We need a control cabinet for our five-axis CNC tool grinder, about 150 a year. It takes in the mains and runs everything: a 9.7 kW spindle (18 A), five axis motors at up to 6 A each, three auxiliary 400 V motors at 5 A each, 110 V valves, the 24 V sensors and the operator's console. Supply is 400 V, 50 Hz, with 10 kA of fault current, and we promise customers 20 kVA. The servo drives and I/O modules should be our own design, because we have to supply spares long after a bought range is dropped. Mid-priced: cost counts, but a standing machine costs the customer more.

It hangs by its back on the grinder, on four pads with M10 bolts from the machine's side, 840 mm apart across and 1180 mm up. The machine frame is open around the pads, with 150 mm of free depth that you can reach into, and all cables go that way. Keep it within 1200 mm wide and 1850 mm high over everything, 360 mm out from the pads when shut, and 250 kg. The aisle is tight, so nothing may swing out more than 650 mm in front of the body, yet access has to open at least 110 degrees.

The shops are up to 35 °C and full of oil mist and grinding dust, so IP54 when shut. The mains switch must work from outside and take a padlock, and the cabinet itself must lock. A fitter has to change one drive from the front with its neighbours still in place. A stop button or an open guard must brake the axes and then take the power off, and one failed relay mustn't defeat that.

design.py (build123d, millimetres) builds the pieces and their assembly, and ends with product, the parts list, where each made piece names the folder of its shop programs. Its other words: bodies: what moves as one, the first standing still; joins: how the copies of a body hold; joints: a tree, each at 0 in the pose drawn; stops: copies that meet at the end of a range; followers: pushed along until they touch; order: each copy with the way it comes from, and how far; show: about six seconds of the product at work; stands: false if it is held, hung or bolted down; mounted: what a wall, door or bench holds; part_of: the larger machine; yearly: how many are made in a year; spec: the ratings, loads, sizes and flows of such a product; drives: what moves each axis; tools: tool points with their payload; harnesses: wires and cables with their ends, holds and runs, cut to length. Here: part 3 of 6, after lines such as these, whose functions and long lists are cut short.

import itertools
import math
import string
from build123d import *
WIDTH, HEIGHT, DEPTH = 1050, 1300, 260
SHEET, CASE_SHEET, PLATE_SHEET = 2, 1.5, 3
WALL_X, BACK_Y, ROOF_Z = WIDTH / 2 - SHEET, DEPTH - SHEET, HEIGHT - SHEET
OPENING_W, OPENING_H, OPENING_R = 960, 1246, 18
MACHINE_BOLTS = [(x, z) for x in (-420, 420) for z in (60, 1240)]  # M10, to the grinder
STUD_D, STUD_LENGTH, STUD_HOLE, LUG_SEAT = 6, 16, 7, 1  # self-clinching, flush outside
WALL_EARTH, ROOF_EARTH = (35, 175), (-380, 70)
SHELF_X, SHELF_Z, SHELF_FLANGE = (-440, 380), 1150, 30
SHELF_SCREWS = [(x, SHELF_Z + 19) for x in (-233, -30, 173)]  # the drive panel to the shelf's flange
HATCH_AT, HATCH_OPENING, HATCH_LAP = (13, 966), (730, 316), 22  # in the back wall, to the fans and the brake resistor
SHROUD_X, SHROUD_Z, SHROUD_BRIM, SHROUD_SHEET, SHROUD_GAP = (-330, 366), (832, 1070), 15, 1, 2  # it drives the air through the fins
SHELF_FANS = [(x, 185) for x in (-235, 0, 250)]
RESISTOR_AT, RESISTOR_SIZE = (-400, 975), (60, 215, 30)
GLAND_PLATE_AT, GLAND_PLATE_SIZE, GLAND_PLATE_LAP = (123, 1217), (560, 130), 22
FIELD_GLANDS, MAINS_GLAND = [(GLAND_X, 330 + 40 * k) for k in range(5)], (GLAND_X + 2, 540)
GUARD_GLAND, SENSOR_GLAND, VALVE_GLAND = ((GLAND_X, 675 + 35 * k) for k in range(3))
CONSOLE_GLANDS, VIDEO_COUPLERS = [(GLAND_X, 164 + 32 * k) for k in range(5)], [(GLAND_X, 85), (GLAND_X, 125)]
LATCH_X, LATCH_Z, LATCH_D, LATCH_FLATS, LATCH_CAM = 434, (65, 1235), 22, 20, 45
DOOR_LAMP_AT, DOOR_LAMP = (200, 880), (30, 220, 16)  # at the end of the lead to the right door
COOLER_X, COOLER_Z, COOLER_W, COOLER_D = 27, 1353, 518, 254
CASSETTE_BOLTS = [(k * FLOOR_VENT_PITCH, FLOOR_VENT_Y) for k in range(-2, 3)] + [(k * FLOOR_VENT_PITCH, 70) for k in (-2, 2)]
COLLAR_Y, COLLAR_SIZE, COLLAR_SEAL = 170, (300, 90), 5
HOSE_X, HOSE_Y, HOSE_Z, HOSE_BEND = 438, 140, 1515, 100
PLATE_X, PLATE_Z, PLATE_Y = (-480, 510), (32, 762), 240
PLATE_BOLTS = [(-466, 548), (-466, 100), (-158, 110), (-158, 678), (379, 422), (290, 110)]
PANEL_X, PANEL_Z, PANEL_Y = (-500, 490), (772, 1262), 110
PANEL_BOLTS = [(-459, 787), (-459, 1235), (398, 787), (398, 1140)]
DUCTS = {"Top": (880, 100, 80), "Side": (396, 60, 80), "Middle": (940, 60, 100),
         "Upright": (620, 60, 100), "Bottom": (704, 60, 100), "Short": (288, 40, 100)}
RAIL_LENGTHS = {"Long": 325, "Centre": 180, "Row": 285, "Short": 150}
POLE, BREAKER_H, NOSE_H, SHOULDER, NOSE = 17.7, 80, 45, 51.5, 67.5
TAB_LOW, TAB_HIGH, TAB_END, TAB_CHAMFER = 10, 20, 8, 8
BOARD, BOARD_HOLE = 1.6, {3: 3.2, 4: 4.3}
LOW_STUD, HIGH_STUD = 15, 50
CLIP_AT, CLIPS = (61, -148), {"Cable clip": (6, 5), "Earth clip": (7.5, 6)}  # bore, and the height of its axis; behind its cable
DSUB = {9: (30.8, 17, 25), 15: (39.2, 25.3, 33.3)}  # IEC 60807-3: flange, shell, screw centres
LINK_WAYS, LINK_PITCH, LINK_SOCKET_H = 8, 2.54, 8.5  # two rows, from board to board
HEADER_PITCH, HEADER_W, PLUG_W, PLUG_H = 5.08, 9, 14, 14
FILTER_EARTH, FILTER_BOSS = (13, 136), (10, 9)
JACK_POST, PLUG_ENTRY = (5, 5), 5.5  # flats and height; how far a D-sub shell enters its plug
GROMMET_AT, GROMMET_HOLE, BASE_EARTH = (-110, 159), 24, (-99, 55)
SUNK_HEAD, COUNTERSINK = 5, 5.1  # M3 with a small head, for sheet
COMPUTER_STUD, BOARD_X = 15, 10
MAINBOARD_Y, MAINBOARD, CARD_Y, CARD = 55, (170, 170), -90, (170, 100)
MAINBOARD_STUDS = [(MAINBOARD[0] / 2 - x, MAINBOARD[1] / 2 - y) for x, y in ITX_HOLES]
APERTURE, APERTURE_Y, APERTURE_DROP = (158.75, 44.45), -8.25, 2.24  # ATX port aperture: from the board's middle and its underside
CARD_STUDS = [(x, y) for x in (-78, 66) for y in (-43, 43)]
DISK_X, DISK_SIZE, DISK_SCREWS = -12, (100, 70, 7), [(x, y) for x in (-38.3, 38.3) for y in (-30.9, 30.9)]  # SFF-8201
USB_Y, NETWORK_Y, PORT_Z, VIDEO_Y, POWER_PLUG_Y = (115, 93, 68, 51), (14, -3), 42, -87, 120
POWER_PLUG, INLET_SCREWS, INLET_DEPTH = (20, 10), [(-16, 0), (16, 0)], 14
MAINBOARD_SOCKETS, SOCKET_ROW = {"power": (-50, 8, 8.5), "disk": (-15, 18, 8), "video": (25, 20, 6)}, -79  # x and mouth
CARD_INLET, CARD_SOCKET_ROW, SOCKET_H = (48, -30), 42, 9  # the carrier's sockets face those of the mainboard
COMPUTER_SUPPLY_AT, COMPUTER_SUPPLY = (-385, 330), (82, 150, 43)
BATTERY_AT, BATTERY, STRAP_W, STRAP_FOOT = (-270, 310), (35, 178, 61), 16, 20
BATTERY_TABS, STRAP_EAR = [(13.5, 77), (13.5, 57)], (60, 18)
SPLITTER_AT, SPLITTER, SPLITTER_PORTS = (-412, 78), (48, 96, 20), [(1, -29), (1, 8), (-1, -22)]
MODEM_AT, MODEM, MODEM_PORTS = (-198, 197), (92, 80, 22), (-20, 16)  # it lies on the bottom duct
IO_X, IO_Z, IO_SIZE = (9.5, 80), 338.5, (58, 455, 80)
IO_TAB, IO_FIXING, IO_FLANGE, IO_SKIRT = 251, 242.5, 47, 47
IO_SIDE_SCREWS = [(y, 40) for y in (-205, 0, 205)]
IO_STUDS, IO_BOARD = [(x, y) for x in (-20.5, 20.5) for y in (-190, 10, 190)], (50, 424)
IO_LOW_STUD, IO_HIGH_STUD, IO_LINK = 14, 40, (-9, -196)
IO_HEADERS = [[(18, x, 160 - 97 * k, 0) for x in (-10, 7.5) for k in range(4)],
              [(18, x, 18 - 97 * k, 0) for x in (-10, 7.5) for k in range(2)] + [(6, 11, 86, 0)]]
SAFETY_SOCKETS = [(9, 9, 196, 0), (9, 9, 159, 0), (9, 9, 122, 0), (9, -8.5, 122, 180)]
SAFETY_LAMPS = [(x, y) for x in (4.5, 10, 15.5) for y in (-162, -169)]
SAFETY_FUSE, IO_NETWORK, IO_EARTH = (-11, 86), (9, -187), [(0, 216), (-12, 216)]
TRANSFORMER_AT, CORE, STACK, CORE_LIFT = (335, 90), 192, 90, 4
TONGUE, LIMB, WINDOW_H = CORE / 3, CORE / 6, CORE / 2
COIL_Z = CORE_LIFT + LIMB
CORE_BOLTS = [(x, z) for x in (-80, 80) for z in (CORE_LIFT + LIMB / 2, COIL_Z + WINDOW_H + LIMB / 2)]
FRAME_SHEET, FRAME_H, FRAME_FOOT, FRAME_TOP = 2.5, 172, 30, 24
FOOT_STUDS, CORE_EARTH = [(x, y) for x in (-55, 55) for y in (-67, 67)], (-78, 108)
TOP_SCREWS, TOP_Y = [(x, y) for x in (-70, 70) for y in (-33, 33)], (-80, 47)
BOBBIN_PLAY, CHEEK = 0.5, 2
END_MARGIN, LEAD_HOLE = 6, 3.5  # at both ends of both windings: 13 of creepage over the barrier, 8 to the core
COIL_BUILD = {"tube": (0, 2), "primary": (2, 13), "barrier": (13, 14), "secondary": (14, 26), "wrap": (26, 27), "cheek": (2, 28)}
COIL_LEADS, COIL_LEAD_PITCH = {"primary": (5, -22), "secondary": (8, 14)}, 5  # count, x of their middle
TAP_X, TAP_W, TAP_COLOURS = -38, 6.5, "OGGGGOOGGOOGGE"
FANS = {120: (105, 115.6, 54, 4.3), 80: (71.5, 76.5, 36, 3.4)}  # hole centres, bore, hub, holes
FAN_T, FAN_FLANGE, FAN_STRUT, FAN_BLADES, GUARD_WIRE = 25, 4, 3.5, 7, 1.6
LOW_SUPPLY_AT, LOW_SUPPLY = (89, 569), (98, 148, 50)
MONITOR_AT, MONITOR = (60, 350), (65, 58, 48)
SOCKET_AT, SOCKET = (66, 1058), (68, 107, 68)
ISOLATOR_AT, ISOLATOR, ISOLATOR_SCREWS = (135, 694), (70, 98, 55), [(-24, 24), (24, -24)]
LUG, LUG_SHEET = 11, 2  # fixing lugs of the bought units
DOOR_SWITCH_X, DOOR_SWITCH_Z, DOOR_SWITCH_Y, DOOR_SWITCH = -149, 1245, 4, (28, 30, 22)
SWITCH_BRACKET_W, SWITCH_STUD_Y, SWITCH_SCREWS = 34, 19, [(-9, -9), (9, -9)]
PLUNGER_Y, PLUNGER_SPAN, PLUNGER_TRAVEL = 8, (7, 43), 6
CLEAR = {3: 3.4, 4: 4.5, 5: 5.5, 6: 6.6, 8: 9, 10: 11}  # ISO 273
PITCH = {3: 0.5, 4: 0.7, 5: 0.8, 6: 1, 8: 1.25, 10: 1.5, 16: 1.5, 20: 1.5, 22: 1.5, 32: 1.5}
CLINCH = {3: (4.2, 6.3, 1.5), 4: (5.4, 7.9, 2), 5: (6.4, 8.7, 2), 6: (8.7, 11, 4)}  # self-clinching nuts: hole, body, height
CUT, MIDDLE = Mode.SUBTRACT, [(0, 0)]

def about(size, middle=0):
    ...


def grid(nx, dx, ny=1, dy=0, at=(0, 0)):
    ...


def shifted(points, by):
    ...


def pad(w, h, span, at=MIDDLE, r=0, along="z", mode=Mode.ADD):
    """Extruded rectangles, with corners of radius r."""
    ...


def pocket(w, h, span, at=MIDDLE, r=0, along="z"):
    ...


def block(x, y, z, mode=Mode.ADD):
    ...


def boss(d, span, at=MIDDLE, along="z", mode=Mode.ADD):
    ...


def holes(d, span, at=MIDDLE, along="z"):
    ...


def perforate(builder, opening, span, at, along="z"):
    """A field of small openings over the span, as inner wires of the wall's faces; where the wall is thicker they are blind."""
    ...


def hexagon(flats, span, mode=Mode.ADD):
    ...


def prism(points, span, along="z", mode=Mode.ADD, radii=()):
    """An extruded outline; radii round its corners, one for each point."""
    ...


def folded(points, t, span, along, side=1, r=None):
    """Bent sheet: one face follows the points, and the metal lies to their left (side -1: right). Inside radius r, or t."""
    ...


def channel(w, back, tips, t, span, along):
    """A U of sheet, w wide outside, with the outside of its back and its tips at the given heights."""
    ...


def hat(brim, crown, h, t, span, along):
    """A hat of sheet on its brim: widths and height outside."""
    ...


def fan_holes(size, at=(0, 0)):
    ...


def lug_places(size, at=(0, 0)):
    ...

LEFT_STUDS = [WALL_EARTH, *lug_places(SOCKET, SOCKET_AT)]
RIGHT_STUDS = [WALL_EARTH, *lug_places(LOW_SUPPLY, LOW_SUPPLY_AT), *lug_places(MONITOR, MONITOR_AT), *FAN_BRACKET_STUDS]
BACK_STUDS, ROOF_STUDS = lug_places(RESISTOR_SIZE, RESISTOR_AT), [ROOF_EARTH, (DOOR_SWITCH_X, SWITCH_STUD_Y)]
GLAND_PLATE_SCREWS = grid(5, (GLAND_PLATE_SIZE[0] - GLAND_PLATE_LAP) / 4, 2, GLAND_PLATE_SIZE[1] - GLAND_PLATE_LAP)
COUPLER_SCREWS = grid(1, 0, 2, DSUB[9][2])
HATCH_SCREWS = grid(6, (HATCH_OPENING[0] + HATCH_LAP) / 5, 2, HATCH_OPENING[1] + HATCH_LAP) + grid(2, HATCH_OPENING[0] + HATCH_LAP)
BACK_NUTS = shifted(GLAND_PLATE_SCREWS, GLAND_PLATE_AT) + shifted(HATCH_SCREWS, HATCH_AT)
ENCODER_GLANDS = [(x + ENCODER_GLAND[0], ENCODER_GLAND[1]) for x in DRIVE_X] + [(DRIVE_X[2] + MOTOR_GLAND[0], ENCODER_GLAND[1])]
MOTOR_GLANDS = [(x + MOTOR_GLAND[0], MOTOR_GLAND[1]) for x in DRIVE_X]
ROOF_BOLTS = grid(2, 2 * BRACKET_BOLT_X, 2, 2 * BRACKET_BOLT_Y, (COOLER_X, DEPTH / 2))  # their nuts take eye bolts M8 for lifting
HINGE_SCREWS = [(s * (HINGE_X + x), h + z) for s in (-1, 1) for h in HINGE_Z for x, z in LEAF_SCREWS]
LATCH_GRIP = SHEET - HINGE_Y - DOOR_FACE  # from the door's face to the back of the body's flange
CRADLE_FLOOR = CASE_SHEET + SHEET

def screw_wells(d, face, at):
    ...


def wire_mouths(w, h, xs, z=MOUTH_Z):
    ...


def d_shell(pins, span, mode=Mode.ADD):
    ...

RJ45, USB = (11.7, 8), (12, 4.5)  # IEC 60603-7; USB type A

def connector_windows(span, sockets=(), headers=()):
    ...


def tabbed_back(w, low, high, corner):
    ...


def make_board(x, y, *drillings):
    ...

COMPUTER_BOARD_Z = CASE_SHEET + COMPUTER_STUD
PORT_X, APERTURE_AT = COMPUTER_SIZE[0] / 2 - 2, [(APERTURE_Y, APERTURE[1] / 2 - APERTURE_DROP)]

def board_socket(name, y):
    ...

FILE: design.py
def make_mainboard():
    edge, z = PORT_X - BOARD_X, PORT_Z - COMPUTER_BOARD_Z
    with BuildPart() as board:
        pad(*MAINBOARD, (0, BOARD), r=2)
        holes(CLEAR[3], (0, BOARD), MAINBOARD_STUDS)
        block((edge - 26, edge), about(140), (BOARD, z + 14))
        pad(APERTURE[0] + 4, APERTURE[1] + 4, about(1, edge), APERTURE_AT, along="x")  # the port shield lies against the case
        pocket(*APERTURE, (edge, edge + 1), APERTURE_AT, along="x")
        pocket(*USB, (edge - 12, edge), [(y - MAINBOARD_Y, z) for y in USB_Y], along="x")
        pocket(*RJ45, (edge - 12, edge), [(y - MAINBOARD_Y, z) for y in NETWORK_Y], along="x")
        pad(74, 80, (BOARD, 9), [(0, 15)])  # processor cooler
        pad(2, 80, (9, 36), grid(13, 6, at=(0, 15)))
        pad(4, 133, (BOARD, 32), grid(2, 10, at=(-58, 0)))  # memory
        pad(85, 9, (BOARD, 15), [(-5, 74)])  # card slot
        boss(8, (BOARD, 13), grid(6, 11, at=(0, -40)))
        for name in MAINBOARD_SOCKETS:
            board_socket(name, SOCKET_ROW)
    return board.part


def make_disk_socket():
    with BuildPart() as socket:
        board_socket("disk", CARD_SOCKET_ROW)
    return socket.part


def make_carrier_board():
    return make_board(about(CARD[0]), about(CARD[1]), (BOARD_HOLE[3], CARD_STUDS + shifted(DISK_SCREWS, (DISK_X, 0))))


def make_disk():
    with BuildPart() as disk:
        pad(*DISK_SIZE[:2], (0, DISK_SIZE[2]), r=3)
        holes(3, (0, 5.5), DISK_SCREWS)
    return disk.part


def make_power_inlet():
    w, h = POWER_PLUG
    with BuildPart() as inlet:
        pad(w + 4, h + 4, (-INLET_DEPTH, 0), r=1)
        pad(w + 20, h, (-5, 0), r=2)
        pocket(w, h, (-9, 0))
        holes(3, (-5, 0), INLET_SCREWS)
    return inlet.part


def make_power_plug():
    with BuildPart() as plug:
        pad(POWER_PLUG[0] + 2, POWER_PLUG[1] + 4, (0, 18), r=1)
        pad(*POWER_PLUG, (-10, 0))
        pocket(3.4, 3.4, (10, 18), grid(4, HEADER_PITCH))
    return plug.part


def make_grommet():
    with BuildPart() as grommet:
        boss(GROMMET_HOLE + 6, (0, 2.5))
        fillet(grommet.edges().sort_by(Axis.Z)[-1], 1.5)
        boss(GROMMET_HOLE, (-CASE_SHEET, 0))
        boss(GROMMET_HOLE + 2, (-CASE_SHEET - 2, -CASE_SHEET))
        holes(GROMMET_HOLE - 8, (-5, 5))
    return grommet.part


def make_battery():
    w, h, d = BATTERY
    with BuildPart() as battery:
        pad(w, h, (0, d))
        chamfer(battery.edges().group_by(Axis.Z)[-1], 1.5)
        pad(0.8, 4.8, (d, d + 7), BATTERY_TABS)
    return battery.part


STRAP_SCREWS = grid(1, 0, 2, BATTERY[1] + 2 * CASE_SHEET + STRAP_FOOT + 2)


def make_battery_strap():
    w, crown, top = BATTERY[0] + 2 * CASE_SHEET, BATTERY[1] + 2 * CASE_SHEET, BATTERY[2] + CASE_SHEET
    with BuildPart() as strap:
        hat(crown + 2 * STRAP_FOOT, crown, top, CASE_SHEET, about(STRAP_W), "x")
        channel(w, top, top - STRAP_EAR[1], CASE_SHEET, about(STRAP_EAR[0]), "y")
        holes(CLEAR[5], (0, CASE_SHEET), STRAP_SCREWS)
    return strap.part


def make_video_splitter():
    w, d, h = SPLITTER
    with BuildPart() as shell:
        d_shell(9, (0, PLUG_ENTRY))
    with BuildPart() as splitter:
        pad(w, d, (0, h), r=2)
        fillet(splitter.edges().group_by(Axis.Z)[-1], 1)
        with Locations(*[Pos(s * w / 2, y, h / 2) * Rot(0, s * 90, 0) for s, y in SPLITTER_PORTS]):
            add(shell.part)
    return splitter.part


def make_modem():
    w, d, h = MODEM
    with BuildPart() as modem:
        prism([(-w / 2, -d / 2), (w / 2, -d / 2), (w / 2, d / 2), (-w / 2, d / 2)], (0, h), radii=[8, 30, 30, 8])
        fillet(modem.edges().group_by(Axis.Z)[-1], 6)
        pocket(2, 14, (h - 3, h), grid(3, 5, at=(-10, 7 - d / 2)))  # vents
        for mouth, y in zip((RJ45, USB), MODEM_PORTS):
            pocket(*mouth, (-w / 2, 12 - w / 2), [(y, h / 2)], along="x")
    return modem.part


# ======== Input-output and safety modules

def make_io_back():
    w, h, _ = IO_SIZE
    with BuildPart() as back:
        channel(w - 2 * CASE_SHEET, 0, IO_FLANGE, CASE_SHEET, about(h - 12), "y")
        tabbed_back(w - 2 * CASE_SHEET, -IO_TAB, IO_TAB, TAB_CHAMFER / 2)
        holes(CLEAR[5], (0, CASE_SHEET), grid(1, 0, 2, 2 * IO_FIXING))
        holes(4.2, (0, CASE_SHEET), IO_STUDS)  # clinch standoffs M3
        holes(3, about(w), IO_SIDE_SCREWS, "x")
    return back.part


def make_io_cover(safety=False):
    w, h, d = IO_SIZE
    face = (d - CASE_SHEET, d)
    with BuildPart() as cover:
        channel(w, d, d - IO_SKIRT, CASE_SHEET, about(h - 4 * CASE_SHEET), "y")
        channel(h, d, 2, CASE_SHEET, about(w - 4 * CASE_SHEET), "x")
        holes(CLEAR[3], about(w), IO_SIDE_SCREWS, "x")
        connector_windows(face, SAFETY_SOCKETS * safety, IO_HEADERS[safety])
        pocket(17, 15, face, [IO_NETWORK])
        holes(CLINCH[4][0], face, [IO_EARTH[safety]])
        if safety:
            holes(CLEAR[3], face, SAFETY_LAMPS)
            holes(13, face, [SAFETY_FUSE])
    return cover.part


def make_safety_cover():
    return make_io_cover(safety=True)


def make_io_board():
    return make_board(about(IO_BOARD[0]), about(IO_BOARD[1]), (BOARD_HOLE[3], IO_STUDS))


# ======== Transformer: from the middle of its footprint

def make_core_e():
    with BuildPart() as core:
        block(about(CORE), about(STACK), (CORE_LIFT, COIL_Z + WINDOW_H))
        pocket(LIMB, STACK, (COIL_Z, COIL_Z + WINDOW_H), grid(2, TONGUE + LIMB))
        holes(CLEAR[6], about(STACK), CORE_BOLTS[::2], "y")
    return core.part


def make_core_yoke():
    with BuildPart() as yoke:
        block(about(CORE), about(STACK), (COIL_Z + WINDOW_H, COIL_Z + WINDOW_H + LIMB))
        holes(CLEAR[6], about(STACK), CORE_BOLTS[1::2], "y")
    return yoke.part


def make_coil_layer(layer, height):
    w, d = TONGUE + BOBBIN_PLAY, STACK + BOBBIN_PLAY
    inner, outer = COIL_BUILD[layer]
    with BuildPart() as coil:
        pad(w + 2 * outer, d + 2 * outer, (0, height), r=outer)
        pocket(w + 2 * inner, d + 2 * inner, (0, height), r=inner)
    return coil.part


BOBBIN_H = WINDOW_H - BOBBIN_PLAY
BETWEEN_CHEEKS = BOBBIN_H - 2 * CHEEK
WINDING_H = BETWEEN_CHEEKS - 2 * END_MARGIN


def make_bobbin_tube():
    return make_coil_layer("tube", BOBBIN_H)


def coil_leads(layer):
    count, x = COIL_LEADS[layer]
    return grid(count, COIL_LEAD_PITCH, at=(x, -(STACK + BOBBIN_PLAY + sum(COIL_BUILD[layer])) / 2))


def make_bobbin_cheek():
    blank = make_coil_layer("cheek", CHEEK)
    with BuildPart() as cheek:
        add(blank)
        holes(LEAD_HOLE, (0, CHEEK), coil_leads("primary") + coil_leads("secondary"))
    return cheek.part


def make_end_margin(layer):
    blank = make_coil_layer(layer, END_MARGIN)
    with BuildPart() as margin:
        add(blank)
        holes(LEAD_HOLE, (0, END_MARGIN), coil_leads(layer))
    return margin.part


def make_primary_winding():
    return make_coil_layer("primary", WINDING_H)


def make_winding_barrier():
    return make_coil_layer("barrier", BETWEEN_CHEEKS)


def make_secondary_winding():
    return make_coil_layer("secondary", WINDING_H)


def make_coil_wrap():
    return make_coil_layer("wrap", BETWEEN_CHEEKS)


def make_transformer_frame():
    face = STACK / 2 + FRAME_SHEET
    with BuildPart() as frame:
        folded([(face + FRAME_FOOT, FRAME_SHEET), (face, FRAME_SHEET), (face, FRAME_H), (face - FRAME_TOP, FRAME_H)], FRAME_SHEET, about(CORE), "x")
        pocket(CORE - 2 * LIMB, WINDOW_H + 2, (0, face), [(0, COIL_Z + WINDOW_H / 2)], 2, "y")
        holes(CLEAR[6], (0, face), CORE_BOLTS, "y")
        holes(STUD_D, (0, face), [CORE_EARTH], "y")
        holes(STUD_HOLE, (0, FRAME_SHEET), FOOT_STUDS[1::2])
        holes(5, (FRAME_H - FRAME_SHEET, FRAME_H), TOP_SCREWS[1::2])
    return frame.part


def make_transformer_top():
    with BuildPart() as top:
        block(about(CORE), TOP_Y, (0, SHEET))
        fillet(top.edges().filter_by(Axis.Z), 3)
        holes(CLEAR[5], (0, SHEET), TOP_SCREWS)
    return top.part


def make_tap_terminal():
    with BuildPart() as terminal:
        prism([(-4, -2), (24, -2), (24, 16), (18, 24), (2, 24), (-4, 16)], about(TAP_W - 0.2), "x")
        block(about(TAP_W), (0, 24), (0, SHEET), CUT)
        holes(4, (19, 24), [(0, 5), (0, 15)])
        for mouth in ((-4, 2), (18, 24)):
            pocket(4, 6, mouth, [(0, 10)], along="y")
    return terminal.part


# ======== Bought units on the walls: backs on z = 0

def lugged_case(size, hole=STUD_HOLE, r=2):
    w, h, d = size
    pad(w, h, (0, d), r=r)
    pad(24, h + 2 * LUG + 18, (0, LUG_SHEET), r=4)
    holes(hole, (0, LUG_SHEET), lug_places(size))


def make_low_voltage_supply():
    w, h, d = LOW_SUPPLY
    cell = Wire.make_circle(2.25)
    with BuildPart() as case:
        lugged_case(LOW_SUPPLY)
        pad(30, 14, (24, 40), grid(2, 62, at=(0, h / 2 + 7)))
        screw_wells(6, 40, [p for at in grid(2, 62, at=(0, h / 2 + 8)) for p in grid(3, 9.5, at=at)])
        perforate(case, cell, (d - 2, d), grid(11, 8, 10, 14, (-2, 3.5)) + grid(11, 8, 10, 14, (2, -3.5)))
        perforate(case, cell, (w / 2 - 2, w / 2), grid(19, 7, 3, 12, (-1.75, 22)) + grid(19, 7, 3, 12, (1.75, 28)), "x")
    return case.part


def make_computer_supply():
    d = COMPUTER_SUPPLY[2]
    with BuildPart() as case:
        lugged_case(COMPUTER_SUPPLY, CLEAR[5])
        pocket(26, 4, (d - 2, d), grid(2, 34, 14, 9), 2)
    return case.part


def make_brake_resistor():
    _, h, d = RESISTOR_SIZE
    with BuildPart() as case:
        lugged_case(RESISTOR_SIZE)
        pocket(3, h, (d - 4, d), grid(8, 6.5))
    return case.part


def make_phase_monitor():
    w, h, d = MONITOR
    with BuildPart() as case:
        lugged_case(MONITOR)
        boss(7, (d, d + 4), grid(1, 0, 3, 14, (4, -4)))
        pocket(12, h - 4, (d - 4, d), [(8 - w / 2, 0)])
    return case.part


def make_monitor_terminals():
    with BuildPart() as strip:
        pad(12, MONITOR[1] - 4, (-4, 3))
        screw_wells(4.5, 3, grid(1, 0, 6, 8))
    return strip.part


def make_service_socket():
    w, h, d = SOCKET
    with BuildPart() as box:
        lugged_case((w - 4, h, d - 10))
        pad(w + 2, h + 6, (d - 10, d), r=4)
        fillet(box.edges().group_by(Axis.Z)[-1], 2)
        pocket(42, 42, (d - 18, d), r=3)
        holes(5, (d - 30, d), grid(2, 19))
    return box.part


def make_door_lamp():
    _, h, d = DOOR_LAMP
    with BuildPart() as lamp:
        lugged_case(DOOR_LAMP, r=8)
        fillet(lamp.edges().group_by(Axis.Z)[-1], 6)
        boss(10, (d, d + 2), [(0, 20 - h / 2)])  # sensor
    return lamp.part


def make_isolator():
    w, h, d = ISOLATOR
    with BuildPart() as case:
        pad(w, h, (0, d), r=3)
        holes(4, (0, 12), ISOLATOR_SCREWS)
        holes(8.2, (0, 22))
        holes(6, (-w / 2, 2 - w / 2), [(40, 38), (-40, 28)], "x")  # cover screws
        wire_mouths(8, h, grid(3, POLE))
    return case.part


def make_isolator_plate():
    with BuildPart() as plate:
        pad(66, 66, (0, 4), r=6)
        boss(54, (4, 12))
        holes(8.1, (0, 12))
        holes(CLEAR[4], (0, 4), [(-x, y) for x, y in ISOLATOR_SCREWS])
    return plate.part


def make_isolator_handle():
    with BuildPart() as handle:
        pad(60, 13, (12.1, 36), r=5)
        fillet(handle.edges().group_by(Axis.Z)[-1], 3)
        boss(46, (12.1, 19))
        boss(8, (-20, 13))
        holes(8, about(14), [(18, 27)], "y")  # padlock eye
    return handle.part


def make_switch_bracket():
    top = ROOF_Z - DOOR_SWITCH_Z
    with BuildPart() as bracket:
        folded([(top, -25), (top, 0), (-DOOR_SWITCH[1] / 2 - 3, 0)], SHEET, about(SWITCH_BRACKET_W), "x")
        holes(3, (-SHEET, 0), SWITCH_SCREWS)
        holes(STUD_HOLE, (top - SHEET, top), [(0, DOOR_SWITCH_Y - SWITCH_STUD_Y)], "y")
    return bracket.part


def make_door_switch():
    w, h, d = DOOR_SWITCH
    with BuildPart() as case:
        pad(w, h, (0, d), r=2)
        boss(11, (d, d + 6), [(0, PLUNGER_Y)])
        holes(6.1, (PLUNGER_SPAN[0] - PLUNGER_TRAVEL, d + 6), [(0, PLUNGER_Y)])
        holes(CLEAR[3], (0, d), SWITCH_SCREWS)
    return case.part


def make_door_switch_plunger():
    with BuildPart() as plunger:
        boss(6, PLUNGER_SPAN)
        fillet(plunger.edges().sort_by(Axis.Z)[-1], 1)
    return plunger.part


# ======== Standard parts

PAN_HEAD = {3: (5.6, 2.4), 4: (8, 3.1), 5: (9.5, 3.7), 6: (12, 4.6)}  # ISO 7045
HEXAGON = {6: (10, 4, 5.2), 8: (13, 5.3, 6.8)}  # ISO 4017 and 4032: flats, head, nut
FLANGE_BOLT = (8, 16, 8, 18, 1.5)  # DIN 6921: thread, length, head, flange and its thickness; the teeth lock it, and bond the plate
CONICAL_WASHERS = {4: (9, 4.3, 1), 5: (11, 5.3, 1.2)}  # DIN 6796, as the screw presses them flat: outside, bore, thickness
GLANDS = {16: (20, 22), 20: (24, 26), 32: (36, 34)}  # EN 62444: flats, height
GLAND_KINDS = {"Data gland": (16, 5), "Signal gland": (16, 6), "Gland M16": (16, 7), "Gland M20": (20, 10), "Motor gland": (20, 10),
               "Spindle gland": (20, 13), "Gland M32": (32, 21)}  # thread, and the cable on which it is closed


def make_screw(d, length):
    head, h = PAN_HEAD[d]
    with BuildPart() as screw:
        boss(head, (0, h))
        fillet(screw.edges().sort_by(Axis.Z)[-1], 0.55 * h)
        boss(d, (-length, 0))
        pocket(0.5 * head, 0.12 * head, (0.45 * h, h))
        pocket(0.12 * head, 0.5 * head, (0.45 * h, h))
    return screw.part


def make_cap_screw():
    with BuildPart() as screw:  # ISO 4762 M4 x 30
        boss(7, (0, 4))
        boss(4, (-30, 0))
        hexagon(3, (1.8, 4), CUT)
    return screw.part


def make_countersunk_screw():
    head = (SUNK_HEAD - 3) / 2
    with BuildPart() as screw:
        Cone(1.5, SUNK_HEAD / 2, head, align=(Align.CENTER, Align.CENTER, Align.MAX))
        boss(3, (-6, 0))
        pocket(2.8, 0.7, (-1, 0))
        pocket(0.7, 2.8, (-1, 0))
    return screw.part


def make_thumb_screw():
    with BuildPart() as screw:
        boss(11, (0, 6))
        chamfer(screw.edges().sort_by(Axis.Z)[-1], 1)
        boss(3, (-6, 0))
        pocket(11, 1.2, (4.5, 6))
    return screw.part


def make_bolt(d, length):
    with BuildPart() as bolt:
        hexagon(HEXAGON[d][0], (0, HEXAGON[d][1]))
        boss(d, (-length, 0))
    return bolt.part


def make_flange_bolt():
    d, length, head, flange, rim = FLANGE_BOLT
    with BuildPart() as bolt:
        hexagon(HEXAGON[d][0], (0, head))
        boss(flange, (0, rim))
        boss(d, (-length, 0))
    return bolt.part


def make_nut(d, flats, height, flange=0):
    with BuildPart() as nut:
        hexagon(flats, (0, height))
        if flange:
            boss(flange, (0, 1.2))
        holes(d, (0, height))
    return nut.part


def make_clinch_nut(d):
    shank, body, height = CLINCH[d]
    with BuildPart() as nut:
        boss(body, (0, height))
        boss(shank, (-0.9, 0))
        holes(d, (-0.9, height))
    return nut.part


def make_clinch_stud():
    with BuildPart() as stud:
        boss(STUD_D, (0, STUD_LENGTH))
        chamfer(stud.edges().sort_by(Axis.Z)[-1], 0.6)
    return stud.part


def make_standoff(d, length):
    with BuildPart() as standoff:
        hexagon({3: 5.5, 4: 7}[d], (0, length))
        boss(d, (-2 * d, 0))
        holes(d, (length - 2 * d, length))
    return standoff.part


def make_gland(kind):
    d, cable = GLAND_KINDS[kind]
    flats, h = GLANDS[d]
    with BuildPart() as gland:
        boss(flats - 1, (0, h))
        fillet(gland.edges().sort_by(Axis.Z)[-1], 4)
        hexagon(flats, (0, 5))
        hexagon(flats, (9, h - 6))
        boss(d, (-9, 0))
        holes(cable, (-9, h))
        holes(d - 5, (-9, h - 10))
    return gland.part


# ======== Pieces

BLUE, DUCT_GREY, PALE = "#7089b8 paint", "#b0afa9 plastic", "#e4e3de plastic"
BLACK, GREEN, SILVER, VARNISH = "#1c1c1e plastic", "#6fa56c plastic", "#dcdcda paint", "#eadfb4 paint"
DC01, DX51D, S235, STAINLESS, NYLON = "steel DC01", "galvanised steel DX51D", "mild steel S235", "stainless steel 304", "PA6-GF30 V0"
SCREWS = [(3, 6), (3, 20), (3, 25), (3, 30), (4, 6), (4, 12), (4, 16), (4, 35), (5, 8), (5, 10), (5, 12), (5, 20), (6, 12), (6, 16)]
STANDOFFS = [(3, COMPUTER_STUD), (3, IO_HIGH_STUD), (4, LOW_STUD), (4, HIGH_STUD)]
BREAKERS = {"3P C25": "#e3b92e", "1P S10": "#d0342c", "2P C4": "#8f4a32", "1P C4": "#eeb0b4", "2P C2": "#eeb0b4", "2P C2 30mA": "#eeb0b4",
            "1P Z6": "#3f8f72", "1P Z4": "#8f4a32", "1P Z2": "#eeb0b4"}  # curve S, for a transformer's inrush, trips at 13 to 17 times the rating
CONTACTORS = {"Extractor contactor": (77, 66, 86, 3), "Pump contactor": (85, 66, 76, 3), "Main contactor": (85, 64, 74, 3), "Control contactor": (44, 54, 60, 5)}
PIECES = {}


def made(material, finish, *names):
    for name in names:
        PIECES[name] = {"folder": name.lower().replace(" ", "_"), "material": material, "finish": finish}


def bought(name, sold_as, material, finish, grams, *threads):
    """threads: (male, d, from z, to z), or the same with (x, y) after them."""
    PIECES[name] = {"bought": sold_as, "material": material, "finish": finish, "grams": grams}
    if threads:
        PIECES[name]["threads"] = [{"male": male, "d": d, "pitch": PITCH[d], "from": [*(at or (0, 0)), a], "to": [*(at or (0, 0)), b]} for male, d, a, b, *at in threads]


made(DC01, BLUE, "Shell", "Floor", "Roof", "Rim side", "Rim end", "Left bearer", "Right bearer", "Fan shelf", "Air baffle", "Left door", "Right door",
     "Door stiffener", "Cooler cradle", "Cooler hood", "Cooler back", "Air collar", "Hose spigot")
made(S235, BLUE, "Plate post", "Hinge knuckle", "Left cooler bracket", "Right cooler bracket")
made(S235, "zinc steel", "Hinge pin")
made(DC01, "zinc steel", "Hinge leaf", "Latch cam", "Screen clamp", *(f"{kind} rail" for kind in RAIL_LENGTHS))
made(DX51D, "zinc steel", "Lower plate", "Drive panel", "Gland plate", "Fan bracket", "Battery strap", "Drive case", "Drive side", "Drive end",
     "Supply case", "Supply top", "Supply bottom", "IO back")
made(DC01, SILVER, "IO cover", "Safety cover")
made("aluminium 5052-H32", "#e9ecec paint", "Drive front")
made("aluminium 5052-H32", SILVER, "Supply front")
PIECES["Spindle drive front"] = {**PIECES["Drive front"], "finish": SILVER}
made(DC01, "nickel", "Computer base", "Computer case", "Computer cover")
made(DC01, "#e2823e paint", "Switch bracket")
made("rubber EPDM", "black rubber", "Gland plate gasket")
made("foam", "black rubber", "Meeting seal", "Collar seal")
made("PVC", DUCT_GREY, *(f"{kind} duct{part}" for kind in DUCTS for part in ("", " lid")))
made("aluminium 6063-T6", "aluminium", "Drive heat sink", "Supply heat sink")
made("FR4", "#1f6b3a plastic", "Drive power board", "Drive control board", "Supply power board", "Supply control board", "Carrier board",
     "Logic board", "IO terminal board", "Safety terminal board")
made("copper ETP", "white plastic", "Bus bar")
made("PC V0", "#77797c plastic", "Barrier block")
made("brass C360", "tin", "Bus post", "Terminal pillar")
made("brass C360", "brass", "Earth bar", "Earth bar spacer")
made("PC V0", "clear", "Barrier cover", "Bus end shield")
made("electrical steel M400-50A", VARNISH, "Core E", "Core yoke")
made("copper winding", "copper", "Primary winding", "Secondary winding")
made("insulation winding", "#efe6cf plastic", "Bobbin tube", "Winding barrier", "Coil wrap")
made("G10 laminate", "#e6dfc2 plastic", "Bobbin cheek")
made(DC01, VARNISH, "Transformer frame", "Transformer top")
made("G10 laminate", "#e6dfc2 plastic", "Primary margin", "Secondary margin", "Bus insulator")
made("copper ETP", "tin", "Bus spacer")
made(DC01, BLUE, "Lane plate", "Service hatch", "Fin shroud", "Cover strip")
made(DX51D, "zinc steel", "Panel rib")
made("rubber EPDM", "black rubber", "Hatch gasket")
made("foam", "black rubber", "Strip seal", "Port seal")

PIECES.update({f"Screw M{d}x{length}": {"bought": f"ISO7045 M{d}x{length}"} for d, length in SCREWS})
PIECES.update({"Core bolt": {"bought": "ISO4017 M6x110"}, "Core nut": {"bought": "ISO4032 M6"}, "Cap screw": {"bought": "ISO4762 M4x30"},
               **{f"Clinch nut M{d}": {"bought": f"CLINCH M{d}"} for d in CLINCH},
               "Clinch standoff": {"bought": f"STANDOFF M3x{IO_LOW_STUD}"}, "Clinch stud": {"bought": f"STUD M{STUD_D}x{STUD_LENGTH}"}})
for d, length in STANDOFFS:
    bought(f"Standoff M{d}x{length}", f"hexagon standoff, male and female, M{d} x {length} + {2 * d}, brass", "brass", "brass",
           round(0.022 * d * d * length, 1), (True, d, 0, -2 * d), (False, d, length, length - 2 * d))
for name, (d, closed) in GLAND_KINDS.items():
    if name in ("Motor gland", "Spindle gland"):
        bought(name, f"cable gland M{d} x 1.5, brass, with a contact spring for the screen, IP68, closed to {closed} mm", "brass", "nickel", 42, (True, d, 0, -9))
    else:
        bought(name, f"cable gland M{d} x 1.5, nylon, IP68, closed to {closed} mm", "PA6", BLACK, d * d // 32, (True, d, 0, -9))
for d in GLANDS:
    bought(f"Gland nut M{d}", f"locknut M{d} x 1.5, nylon", "PA6", BLACK, d // 8, (False, d, 0, 5))

for d in CONICAL_WASHERS:
    bought(f"Conical washer M{d}", f"conical washer M{d}, DIN 6796", STAINLESS, "steel", round(0.025 * d * d, 1))
bought("Countersunk screw", "countersunk screw M3 x 6, small head 5 mm, cross recess", STAINLESS, "nickel", 0.4, (True, 3, -1.5, -6))
bought("Jack post", "D-sub jack post, 5 high, stem M3 x 6, tapped 4-40 UNC", "brass", "nickel", 1.1, (True, 3, 0, -6))
bought("Flange bolt", "serrated flange bolt M8 x 16, DIN 6921", "bolt steel 23MnB4", "zinc steel", 16, (True, 8, 0, -16))
bought("Flange nut", "serrated flange nut M6, DIN 6923", S235, "zinc steel", 3.3, (False, 6, 0, 6))
bought("Weld nut M8", "hexagon weld nut M8, DIN 929", S235, "steel", 6, (False, 8, 0, 6.5))
bought("Weld nut M10", "hexagon weld nut M10, DIN 929", S235, "steel", 10, (False, 10, 0, 8))
bought("Thumb screw", "slotted panel screw M3 x 6, head 11", STAINLESS, "nickel", 4.5, (True, 3, 0, -6))
bought("Door gasket", "push-on edge seal with bulb and steel clip carrier, EPDM, for 2 mm sheet", "rubber EPDM", "#3c3c3e rubber", 720)
bought("Latch housing", "quarter-turn wing latch, IP65, lockable", "zinc", "black paint", 55, (True, LATCH_D, 0, -20))
bought("Latch nut", "locknut M22 x 1.5", S235, "zinc steel", 10, (False, LATCH_D, 0, 5))
bought("Latch wing", "quarter-turn wing latch, IP65, lockable", "zinc", "black paint", 70, (False, 6, -LATCH_GRIP - 2.8, 12 - LATCH_GRIP))
bought("Cooling unit", "built-in cabinet cooling unit 230 V 1.8 A, 800 W of cooling, with thermostat and condensate evaporator", DX51D, "dark grey paint", 24000,
       *[(False, 6, CRADLE_FLOOR, CRADLE_FLOOR + 16, *at) for at in CASSETTE_BOLTS])
bought("Air hose", "flexible air duct 150 mm, wire-reinforced PVC", "PVC", BLACK, 330)
bought("Hose clip", "worm-drive hose clip 140 to 160 mm, band 12 x 0.8", STAINLESS, "blackened steel", 50)
PIECES["Air hose"]["flexible"] = PIECES["Hose clip"]["flexible"] = True
bought("Grommet", "rubber grommet for a 24 mm hole", "rubber", "black rubber", 4)
for size, watts, grams in ((120, 4, (95, 60)), (80, 2, (50, 32))):
    for part, mass in zip(("frame", "rotor"), grams):
        bought(f"Fan {size} {part}", f"fan {size} mm, 25 deep, brushless hub motor on ball bearings, 24 V {watts} W", "PBT-GF30", BLACK, mass)
    bought(f"Fan {size} guard", f"wire finger guard {size} mm", S235, "chrome", size // 3)
for rating, colour in BREAKERS.items():
    kind, volts = ("residual-current circuit breaker", 230) if "mA" in rating else ("circuit breaker", 400)
    sold_as = f"{kind} {rating[0]}-pole {rating[3:]} {volts} V 10 kA, with rail clip"
    bought(f"Breaker {rating}", sold_as, NYLON, PALE, 115 * int(rating[0]))
    bought(f"Breaker lever {rating}", sold_as, NYLON, f"{colour} plastic", 2 * int(rating[0]))
for name, finish, grams in (("Motor protector", PALE, 285), ("Protector knob", "#303234 plastic", 6), ("Protector dial", "#e3b92e plastic", 1)):
    bought(name, "motor protection switch 3-pole 4 to 6.3 A, 400 V, rotary, with rail clip", NYLON, finish, grams)
bought("Auxiliary switch", "auxiliary contact 2 NO, 230 V 6 A, with rail clip", NYLON, PALE, 40)
bought("Extractor contactor", "contactor 3-pole 12 A 400 V, coil 24 V DC, with rail clip", NYLON, "#2e3033 plastic", 480)
bought("Pump contactor", "contactor 3-pole 17 A 400 V, coil 24 V DC, with rail clip", NYLON, PALE, 480)
bought("Main contactor", "contactor 3-pole 32 A 400 V, coil 24 V DC, with rail clip", NYLON, PALE, 520)
bought("Control contactor", "miniature contactor relay 3 NO 1 NC, force-guided, 6 A 400 V, coil 24 V DC, with rail clip", NYLON, PALE, 200)
bought("Contact block", "front auxiliary contact block with clip, 2 NC, 230 V 6 A", NYLON, PALE, 45)
bought("Coil suppressor", "plug-in varistor suppressor for a 24 V contactor coil", NYLON, BLACK, 6)
bought("Relay socket", "socket for a 14-blade relay, 250 V 6 A, with rail clip", NYLON, "#4a4d50 plastic", 55)
bought("Plug in relay", "plug-in relay 4 changeover 6 A, coil 24 V DC", "PC", "#b9a54a plastic", 35)
for name, finish in (("Terminal", "#8b8d8c plastic"), ("Tier terminal", "#6f7272 plastic"), ("Orange terminal", "#e58a3c plastic"), ("Earth terminal", "#8fae3c plastic")):
    bought(name, f"screw {name.lower()} with rail clip, 2.5 mm2 24 A 800 V", NYLON, finish, 7.5)
for ways in (2, 3, 5, 6):
    bought(f"Bridge {ways} way", f"insulated screw-clamp bridge for {ways} rail terminals, 24 A", "copper", "#c8281e plastic", 0.8 * ways)
bought("End stop", "screwed end clamp for 35 mm rail", NYLON, "#77797a plastic", 10)
bought("Feed block", "feed-in clamp for two breaker poles, 63 A 400 V", NYLON, PALE, 25)
bought("Pole feed block", "feed-in clamp for one breaker pole, 63 A 400 V", NYLON, PALE, 13)
bought("Protector link", "three-phase link with feed-in clamp for two motor protectors, 63 A 400 V", NYLON, BLACK, 45)
bought("Tap terminal", "transformer terminal with edge clip, 4 mm2 32 A, grey", NYLON, "#d5d6d8 plastic", 8)
bought("Orange tap terminal", "transformer terminal with edge clip, 4 mm2 32 A, orange", NYLON, "#f0964a plastic", 8)
bought("Earth tap terminal", "transformer terminal with edge clip, 4 mm2 32 A, earth", NYLON, "#c4d45a plastic", 8)
for pins in DSUB:
    bought(f"Dsub {pins} socket", f"D-sub socket {pins} pins, upright, raised, for boards", "PBT-GF30 V0", "nickel", pins)
    bought(f"Dsub {pins} hood", f"D-sub plug {pins} pins in a side-entry screened hood", "ABS", "#cfc9bd plastic", 12 + pins)
bought("Video socket", "VGA socket, angled, for boards", "PBT-GF30 V0", "nickel", 10)
bought("Straight hood", "D-sub plug 9 pins in a straight screened hood", "ABS", "chrome", 20)
bought("Video plug", "moulded VGA plug of a video lead", "PVC", "#2c2c30 plastic", 22)
for name in ("Video plug with ferrite", "Video plug with bent tail"):
    bought(name, "moulded VGA plug and ferrite of a video lead", "PVC", "#2c2c30 plastic", 50)
bought("Video coupler", "VGA bulkhead coupler, socket to socket", "PBT-GF30 V0", "nickel", 18, *[(False, 3, 0, 6, *at) for at in COUPLER_SCREWS])
for name, (bore, _) in CLIPS.items():
    bought(name, f"self-adhesive clip for {bore} mm cable", "PA6", BLACK, 0.4)
bought("USB plug", "moulded USB-A plug of a lead", "PVC", "#2c2c30 plastic", 8)
bought("Ferrite", "clip-on ferrite sleeve for 5 mm cable", "PA6", "#2c2c30 plastic", 14)
bought("Square ferrite", "clip-on ferrite in a square case, for 7 mm cable", "PA6", "#d9cdb2 plastic", 20)
bought("Network plug", "moulded RJ45 plug of a patch lead", "PVC", "#cfcdc6 plastic", 6)
bought("Network plug with ferrite", "moulded RJ45 plug and ferrite of a patch lead", "PVC", "#3c3c40 plastic", 35)
bought("Network socket", "RJ45 socket, screened, upright, for boards", "PBT-GF30 V0", "nickel", 5)
bought("Power inlet", "panel socket 4 pins 5.08 mm, 12 A, with leads", "PA6 V0", "#2f74d0 plastic", 6, *[(False, 3, 0, -5, *at) for at in INLET_SCREWS])
bought("Power plug", "plug 4 pins 5.08 mm, 12 A", "PA6 V0", "#2f74d0 plastic", 7)
for ways in (2, 6, 18):
    bought(f"Header {ways} way", f"raised board header {ways} pins 5.08 mm, 12 A", "PA6 V0", GREEN, ways)
    bought(f"Plug {ways} way", f"pluggable screw terminal {ways} pins 5.08 mm, 12 A", "PA6 V0", GREEN, 1.7 * ways)
bought("Motor header", "angled board header 4 pins 7.62 mm, 32 A 630 V", "PA6 V0", GREEN, 9)
bought("Motor plug", "pluggable screw terminal 4 pins 7.62 mm, 32 A 630 V", "PA6 V0", GREEN, 18)
for gap in (IO_HIGH_STUD, HIGH_STUD):
    bought(f"Stacking header {gap}", f"board stacking header 2 x {LINK_WAYS} pins 2.54 mm, for boards {gap} apart", "PBT-GF30 V0", BLACK, gap // 8)
bought("Stacking socket", f"board socket 2 x {LINK_WAYS} pins 2.54 mm", "PBT-GF30 V0", BLACK, 1.5)
bought("Display", "seven-segment LED display 10 mm, on a riser", "PC", "#7a1f2b plastic", 3)
bought("Address switch", "DIP switch 2 ways, on a riser", "PA6 V0", "#c8434a plastic", 2)
bought("Lamp", "LED 3 mm green 2 V 10 mA, in a spacer", "PC", "#6c9a3a plastic", 0.4)
bought("Reset button", "tactile push button 6 x 6 with a long stem, for boards", "PA6 V0", BLACK, 0.6)
bought("Fuse holder", "upright board fuse holder with fuse 5 x 20, 4 A", "PA6 V0", BLACK, 6)
bought("Inverter module", "six-switch IGBT module 1200 V 50 A, 107 x 45, solder pins", "PBT-GF30 V0", PALE, 180)
bought("Rectifier module", "six-pulse rectifier module 1600 V 100 A, 107 x 45, solder pins", "PBT-GF30 V0", PALE, 180)
bought("Chopper module", "brake chopper IGBT module 1200 V 50 A, 107 x 45, solder pins", "PBT-GF30 V0", PALE, 180)
bought("Capacitor", "snap-in electrolytic capacitor 560 uF 400 V, 35 x 40", "aluminium", "#1d2a4a plastic", 60)
bought("Bypass relay", "board power relay 50 A, coil 24 V DC", "PBT-GF30 V0", BLACK, 65)
bought("Charging resistor", "solid ceramic pulse resistor 47 ohm, 1000 J a pulse", "steatite", "white plastic", 25)
bought("Mains filter", "three-phase EMC filter 480 V 30 A, book form", "aluminium", "#dedbd6 paint", 1200, (False, 5, FILTER_BOSS[1], 0, *FILTER_EARTH))
bought("Brake resistor", "aluminium-housed brake resistor 40 ohm 200 W, 15 kJ a stop, with thermostat 1 NC", "aluminium", "aluminium", 750)
bought("Low voltage supply", "enclosed switching supply 230 V to 24 V 17 A, 400 W in a fan's draught, 30 A for 4 s", "aluminium", "aluminium", 850)
bought("Computer supply", "computer supply 230 V 150 W with battery backup", DX51D, "zinc steel", 800)
bought("Battery", "sealed lead battery 12 V 2.3 Ah", "ABS", BLACK, 950)
bought("Mainboard", "fanless industrial mini-ITX mainboard with processor, cooler, memory and port shield, 12 V 25 W", "FR4", "#24402f plastic", 620)
bought("Disk socket", "SATA socket 7 pins, upright, for boards", "PA6 V0", BLACK, 1)
bought("Disk", "solid-state disk 2.5 in, 5 V 2 W", "aluminium", "dark grey paint", 60, *[(False, 3, 0, 5.5, *at) for at in DISK_SCREWS])
bought("Video splitter", "VGA splitter, two outputs, fed by pin 9 of its input, 5 V 1 W", DC01, "black paint", 160)
bought("Modem", "external USB modem for remote service, 5 V 1 W", "ABS", BLACK, 110)
bought("Door lamp", "LED cabinet lamp 24 V 5 W, with motion sensor and lead", "PC", "white plastic", 130)
bought("Phase monitor", "three-phase monitoring relay 400 V", NYLON, BLACK, 190)
bought("Monitor terminals", "three-phase monitoring relay 400 V", NYLON, "#e8803c plastic", 20)
bought("Service socket", "surface socket outlet 230 V 16 A in its box", "PC V0", "#cfc9bc plastic", 190)
bought("Isolator", "enclosed switch-fuse 3-pole 63 A 400 V with fuses 50 A gG, for side-wall operation", NYLON, "#eeeae6 plastic", 520,
       *[(False, 4, 0, 12, *at) for at in ISOLATOR_SCREWS])
bought("Isolator plate", "padlockable rotary handle 66 x 66, 90 degrees, IP65", "PA6", "#f0c81e plastic", 35)
bought("Isolator handle", "padlockable rotary handle 66 x 66, 90 degrees, IP65", "PA6", "#c8281e plastic", 35)
bought("Door switch", "plunger door switch 1 NO 1 NC, 250 V 5 A", NYLON, "#3a3a3c plastic", 22)
bought("Door switch plunger", "plunger door switch 1 NO 1 NC, 250 V 5 A", STAINLESS, "nickel", 5)


# ======== Layout: where each copy lies, what holds it, and the step that fits it

PLACES, JOINS, JOINTS, DRIVES, ORDER, BODIES = {name: [] for name in PIECES}, [], [], [], [], {"cabinet": ["Shell-1"]}
PLATE_TAPS, PANEL_TAPS = [], []  # M5
UNITS = {}  # circuit reference: copy
FRONT, REAR, UP, DOWN, LEFT, RIGHT = (Vector(v) for v in ((0, -1, 0), (0, 1, 0), (0, 0, 1), (0, 0, -1), (-1, 0, 0), (1, 0, 0)))
OUT, FLIP = FRONT * 400, Rot(180, 0, 0)


def facing(way, x, y, z):
    """A place whose z points that way, with its y upward."""
    return Plane((x, y, z), UP.cross(way), way).location


def on_plate(x, z):
    return facing(FRONT, x, PLATE_Y, z)


def on_panel(x, z):
    return facing(FRONT, x, PANEL_Y, z)


def on_wall(side, y, z):
    return facing(LEFT * side, side * WALL_X, y, z)


def place_of(name):
    piece, _, number = name.rpartition("-")
    return PLACES[piece][int(number) - 1]


def point(place, *local):
    return (place * Pos(*local)).position


def way(place, *local):
    return point(place, *local) - place.position


def listed(vector):
    return [round(v, 4) + 0 for v in vector]


def copy(piece, place, *held):
    """held: the copies that it is joined to, then the join."""
    PLACES[piece].append(place)
    name = f"{piece}-{len(PLACES[piece])}"
    JOINS.extend([name, other, held[-1]] for other in held[:-1])
    return name


def copies(piece, place, points, z=0, *held, turn=Rot()):
    return [copy(piece, place * Pos(x, y, z) * turn, *held) for x, y in points]


def put(steps, names, *moves, **more):
    """A step of the order; the moves lead from its place outward."""
    step = {"put": [names] if isinstance(names, str) else names, **more}
    if len(moves) == 1:
        step.update({"from": listed(moves[0].normalized()), "travel": round(moves[0].length, 1)})
    elif moves:
        step["path"] = [listed(move) for move in moves]
    steps.append(step)
    return names


def put_group(steps, name, inner, *moves, **more):
    steps.append({"group": name, "steps": inner})
    put(steps, f"@{name}", *moves, **more)


def joint(name, moving, place, axis, on="cabinet", kind="hinge", **more):
    BODIES[name] = moving
    JOINTS.append({"name": name, "type": kind, "on": on, "moves": name, "at": listed(place.position), "axis": listed(way(place, *axis)), **more})


def fixings(place, points, z, length=8):
    """M5 screws into the lower plate or the drive panel, which is tapped for them."""
    taps = PLATE_TAPS if place.position.Y > PANEL_Y + 1 else PANEL_TAPS
    taps.extend((round(p.X, 2), round(p.Z, 2)) for p in (point(place, x, y, 0) for x, y in points))
    return copies(f"Screw M5x{length}", place, points, z)


def bolts(steps, place, points, z, *moves):
    put(steps, copies("Flange bolt", place, points, z), *moves)


def fan(steps, name, size, place, guarded, *moves, length=30):
    """An unguarded fan hangs close over the heat sinks, where only a hexagon key has room."""
    frame, rotor = copy(f"Fan {size} frame", place), copy(f"Fan {size} rotor", place)
    UNITS[name] = frame
    put(steps, [frame, rotor], *moves)
    if guarded:
        put(steps, copy(f"Fan {size} guard", place * Pos(0, 0, FAN_T)), *moves)
    put(steps, copies(f"Screw M{int(FANS[size][3])}x{length}" if guarded else "Cap screw", place, fan_holes(size), FAN_T + GUARD_WIRE * guarded), *moves)
    joint(name, [rotor], place, (0, 0, 1))
    DRIVES.append({"joint": name, "by": [frame, rotor], "rated": size / 20000, "peak": size / 10000, "speed": 2800 * 6, "brake": False})


WALL_UNITS = {"Low voltage supply": (on_wall(1, *LOW_SUPPLY_AT), LOW_SUPPLY), "Phase monitor": (on_wall(1, *MONITOR_AT), MONITOR),
              "Service socket": (on_wall(-1, *SOCKET_AT), SOCKET), "Brake resistor": (facing(FRONT, RESISTOR_AT[0], BACK_Y, RESISTOR_AT[1]), RESISTOR_SIZE)}
BODY_EARTHS = {"left earth": on_wall(-1, *WALL_EARTH), "right earth": on_wall(1, *WALL_EARTH), "roof earth": Pos(*ROOF_EARTH, ROOF_Z) * FLIP}
SWITCH_STUD = Pos(DOOR_SWITCH_X, SWITCH_STUD_Y, ROOF_Z) * FLIP
BACK_WALL, TRANSFORMER = facing(FRONT, 0, BACK_Y, 0), Pos(*TRANSFORMER_AT, SHEET)


def lay_body():
    """MIG seams on the shell; weld nuts are projection welded."""
    shell = put(ORDER, copy("Shell", Pos()))
    for side, name, studs in ((-1, "left earth", LEFT_STUDS), (1, "right earth", RIGHT_STUDS)):
        UNITS[name] = put(ORDER, [copy("Clinch stud", on_wall(side, *at) * Pos(0, 0, -SHEET), shell, "press") for at in studs], RIGHT * side * 30)[0]
    put(ORDER, copies("Clinch stud", BACK_WALL, BACK_STUDS, -SHEET, shell, "press"), REAR * 30)
    put(ORDER, copies("Plate post", BACK_WALL, PLATE_BOLTS, 0, shell, "weld") + copies("Weld nut M10", BACK_WALL, MACHINE_BOLTS, 0, shell, "weld"), OUT)
    put(ORDER, copies("Clinch nut M5", BACK_WALL, BACK_NUTS, 0, shell, "press"), OUT)
    put(ORDER, [copy("Clinch nut M5", facing(REAR, x, SHEET, z), shell, "press") for x, z in HINGE_SCREWS], REAR * 10, UP * HEIGHT)
    for side, piece in ((-1, "Left bearer"), (1, "Right bearer")):
        steps = []
        bearer = put(steps, copy(piece, Pos(0, PANEL_Y + PLATE_SHEET, 0), shell, "weld"))
        put(steps, copies("Weld nut M8", on_panel(0, 0), [p for p in PANEL_BOLTS if side * p[0] > 0], -2 * PLATE_SHEET, bearer, "weld", turn=FLIP), REAR * 60)
        put_group(ORDER, piece.lower(), steps, LEFT * side * 80, OUT)
    steps = []
    shelf = put(steps, copy("Fan shelf", Pos(0, 0, SHELF_Z), shell, "weld"))
    put(steps, copies("Clinch nut M5", on_panel(0, 0), SHELF_SCREWS, -PLATE_SHEET - SHEET, shelf, "press", turn=FLIP), REAR * 30)
    put_group(ORDER, "fan shelf", steps, OUT)
    baffles = put(ORDER, [copy("Air baffle", Pos(x + side * SHEET / 2, 0, 0), shell, shelf, bearer, "weld")
                          for side, x, bearer in zip((-1, 1), SHELF_X, ("Left bearer-1", "Right bearer-1"))], UP * 520)
    put(ORDER, copy("Lane plate", Pos(0, 0, SHROUD_Z[0]), baffles[0], "weld"), RIGHT * 5, OUT)
    floor = put(ORDER, copy("Floor", Pos(), shell, "weld"), DOWN * 60)
    put(ORDER, copies("Clinch stud", TRANSFORMER, FOOT_STUDS, -SHEET, floor, "press"), DOWN * 30)
    steps = []
    roof = put(steps, copy("Roof", Pos(0, 0, HEIGHT), shell, "weld"))
    put(steps, copies("Weld nut M8", Pos(), ROOF_BOLTS, ROOF_Z, roof, "weld", turn=FLIP), DOWN * 60)
    UNITS["roof earth"] = put(steps, copies("Clinch stud", Pos(), ROOF_STUDS, HEIGHT, roof, "press", turn=FLIP), UP * 30)[0]
    for turn in (0, 180):
        put(steps, copy("Air collar", Pos(COOLER_X, COLLAR_Y, HEIGHT) * Rot(0, 0, turn), roof, "weld"), UP * 80)
    put(steps, copy("Hose spigot", Pos(HOSE_X, HOSE_Y, HEIGHT), roof, "weld"), UP * 80)
    put_group(ORDER, "roof", steps, UP * 60)
    for side, deck_copy in ((-1, floor), (1, roof)):
        put(ORDER, copy("Rim end", Pos(0, 0, (HEIGHT + side * OPENING_H) / 2) * Rot(0, 90 + 90 * side, 0), deck_copy, "weld"), FRONT * 60)
    put(ORDER, copies("Rim side", Pos(), grid(2, OPENING_W - SHEET), HEIGHT / 2, shell, "weld"), FRONT * 60)


def wall_unit(piece, *parts):
    place, size = WALL_UNITS[piece]
    moves = way(place, 0, 0, 52), OUT
    UNITS[piece] = put(ORDER, [copy(piece, place), *parts], *moves)[0]
    put(ORDER, copies("Flange nut", place, lug_places(size), LUG_SHEET), *moves)


def glands(steps, kind, points, y=DEPTH):
    places = [facing(REAR, x, y, z) for x, z in points]
    names = put(steps, [copy(kind, place) for place in places], REAR * 40)
    put(steps, [copy(f"Gland nut M{GLAND_KINDS[kind][0]}", place * Pos(0, 0, -SHEET) * FLIP) for place in places], FRONT * 40, RIGHT * 60, OUT)
    return names


def lay_air_shaft():
    *UNITS["field glands"], UNITS["sensor gland"] = glands(ORDER, "Gland M20", [*FIELD_GLANDS, SENSOR_GLAND])
    UNITS["mains gland"], = glands(ORDER, "Gland M32", [MAINS_GLAND])
    UNITS["valve gland"], UNITS["guard gland"] = glands(ORDER, "Gland M16", [VALVE_GLAND, GUARD_GLAND])
    UNITS["console glands"] = glands(ORDER, "Signal gland", CONSOLE_GLANDS[:1]) + glands(ORDER, "Data gland", CONSOLE_GLANDS[1:])
    put(ORDER, copies("Video coupler", BACK_WALL, VIDEO_COUPLERS), FRONT * 40, RIGHT * 60, OUT)
    put(ORDER, [post for x, z in VIDEO_COUPLERS for post in copies("Jack post", facing(REAR, x, DEPTH, z), COUPLER_SCREWS)], REAR * 30)
    x, z = GLAND_PLATE_AT
    put(ORDER, copy("Gland plate gasket", facing(FRONT, x, DEPTH + SHEET, z)), REAR * 60)
    steps, outside = [], DEPTH + 2 * SHEET
    put(steps, copy("Gland plate", facing(FRONT, x, outside, z)))
    UNITS["encoder glands"] = glands(steps, "Gland M16", ENCODER_GLANDS, outside)
    UNITS["motor glands"] = glands(steps, "Spindle gland", MOTOR_GLANDS[:1], outside) + glands(steps, "Motor gland", MOTOR_GLANDS[1:], outside)
    put_group(ORDER, "gland plate", steps, REAR * 60)
    put(ORDER, copies("Screw M5x8", facing(REAR, x, outside, z), GLAND_PLATE_SCREWS), REAR * 60)
    for k, at in enumerate(SHELF_FANS):
        fan(ORDER, f"sink fan {k + 1}", 120, Pos(*at, SHELF_Z) * FLIP, False, DOWN * 50, OUT)
    wall_unit("Brake resistor")
    for place in BODY_EARTHS.values():
        put(ORDER, copy("Flange nut", place * Pos(0, 0, LUG_SEAT)), way(place, 0, 0, 56), OUT)


def swing_in(name, pivot, angle, slide):
    """The plates are wider than the opening: they go in aslant."""
    along = Vector(math.cos(math.radians(angle)), math.sin(math.radians(angle)), 0)
    put(ORDER, name, along * slide, OUT, turn={"at": [*pivot, 0], "axis": [0, 0, 1], "angle": angle})


def lay_plates():
    swing_in(copy("Lower plate", on_plate(0, 0)), (PLATE_X[1], PLATE_Y + PLATE_SHEET), 18, -50)
    bolts(ORDER, on_plate(0, 0), PLATE_BOLTS, 0, OUT)
    steps = []
    panel = put(steps, copy("Drive panel", on_panel(0, 0)))
    put(steps, copy("Panel rib", Pos(0, PANEL_Y + PLATE_SHEET, 0), panel, "weld"), REAR * 30)  # spot welds
    ORDER.append({"group": "drive panel", "steps": steps})
    swing_in("@drive panel", (PANEL_X[0] - 30, DEPTH - 10), -9, 55)
    bolts(ORDER, on_panel(0, 0), PANEL_BOLTS, 0, OUT)
    put(ORDER, copies("Screw M5x10", on_panel(0, 0), SHELF_SCREWS), OUT)


def lay_hatch():
    (x, z), outside, steps = HATCH_AT, DEPTH + 2 * SHEET, []
    put(ORDER, copy("Hatch gasket", facing(FRONT, x, DEPTH + SHEET, z)), REAR * 60)
    hatch = put(steps, copy("Service hatch", facing(FRONT, x, outside, z)))
    put(steps, copy("Fin shroud", facing(FRONT, 0, DEPTH + SHEET, sum(SHROUD_Z) / 2), hatch, "weld"), FRONT * 30)  # spot welds
    put_group(ORDER, "hatch", steps, REAR * 120)
    put(ORDER, copies("Screw M5x8", facing(REAR, x, outside, z), HATCH_SCREWS), REAR * 60)
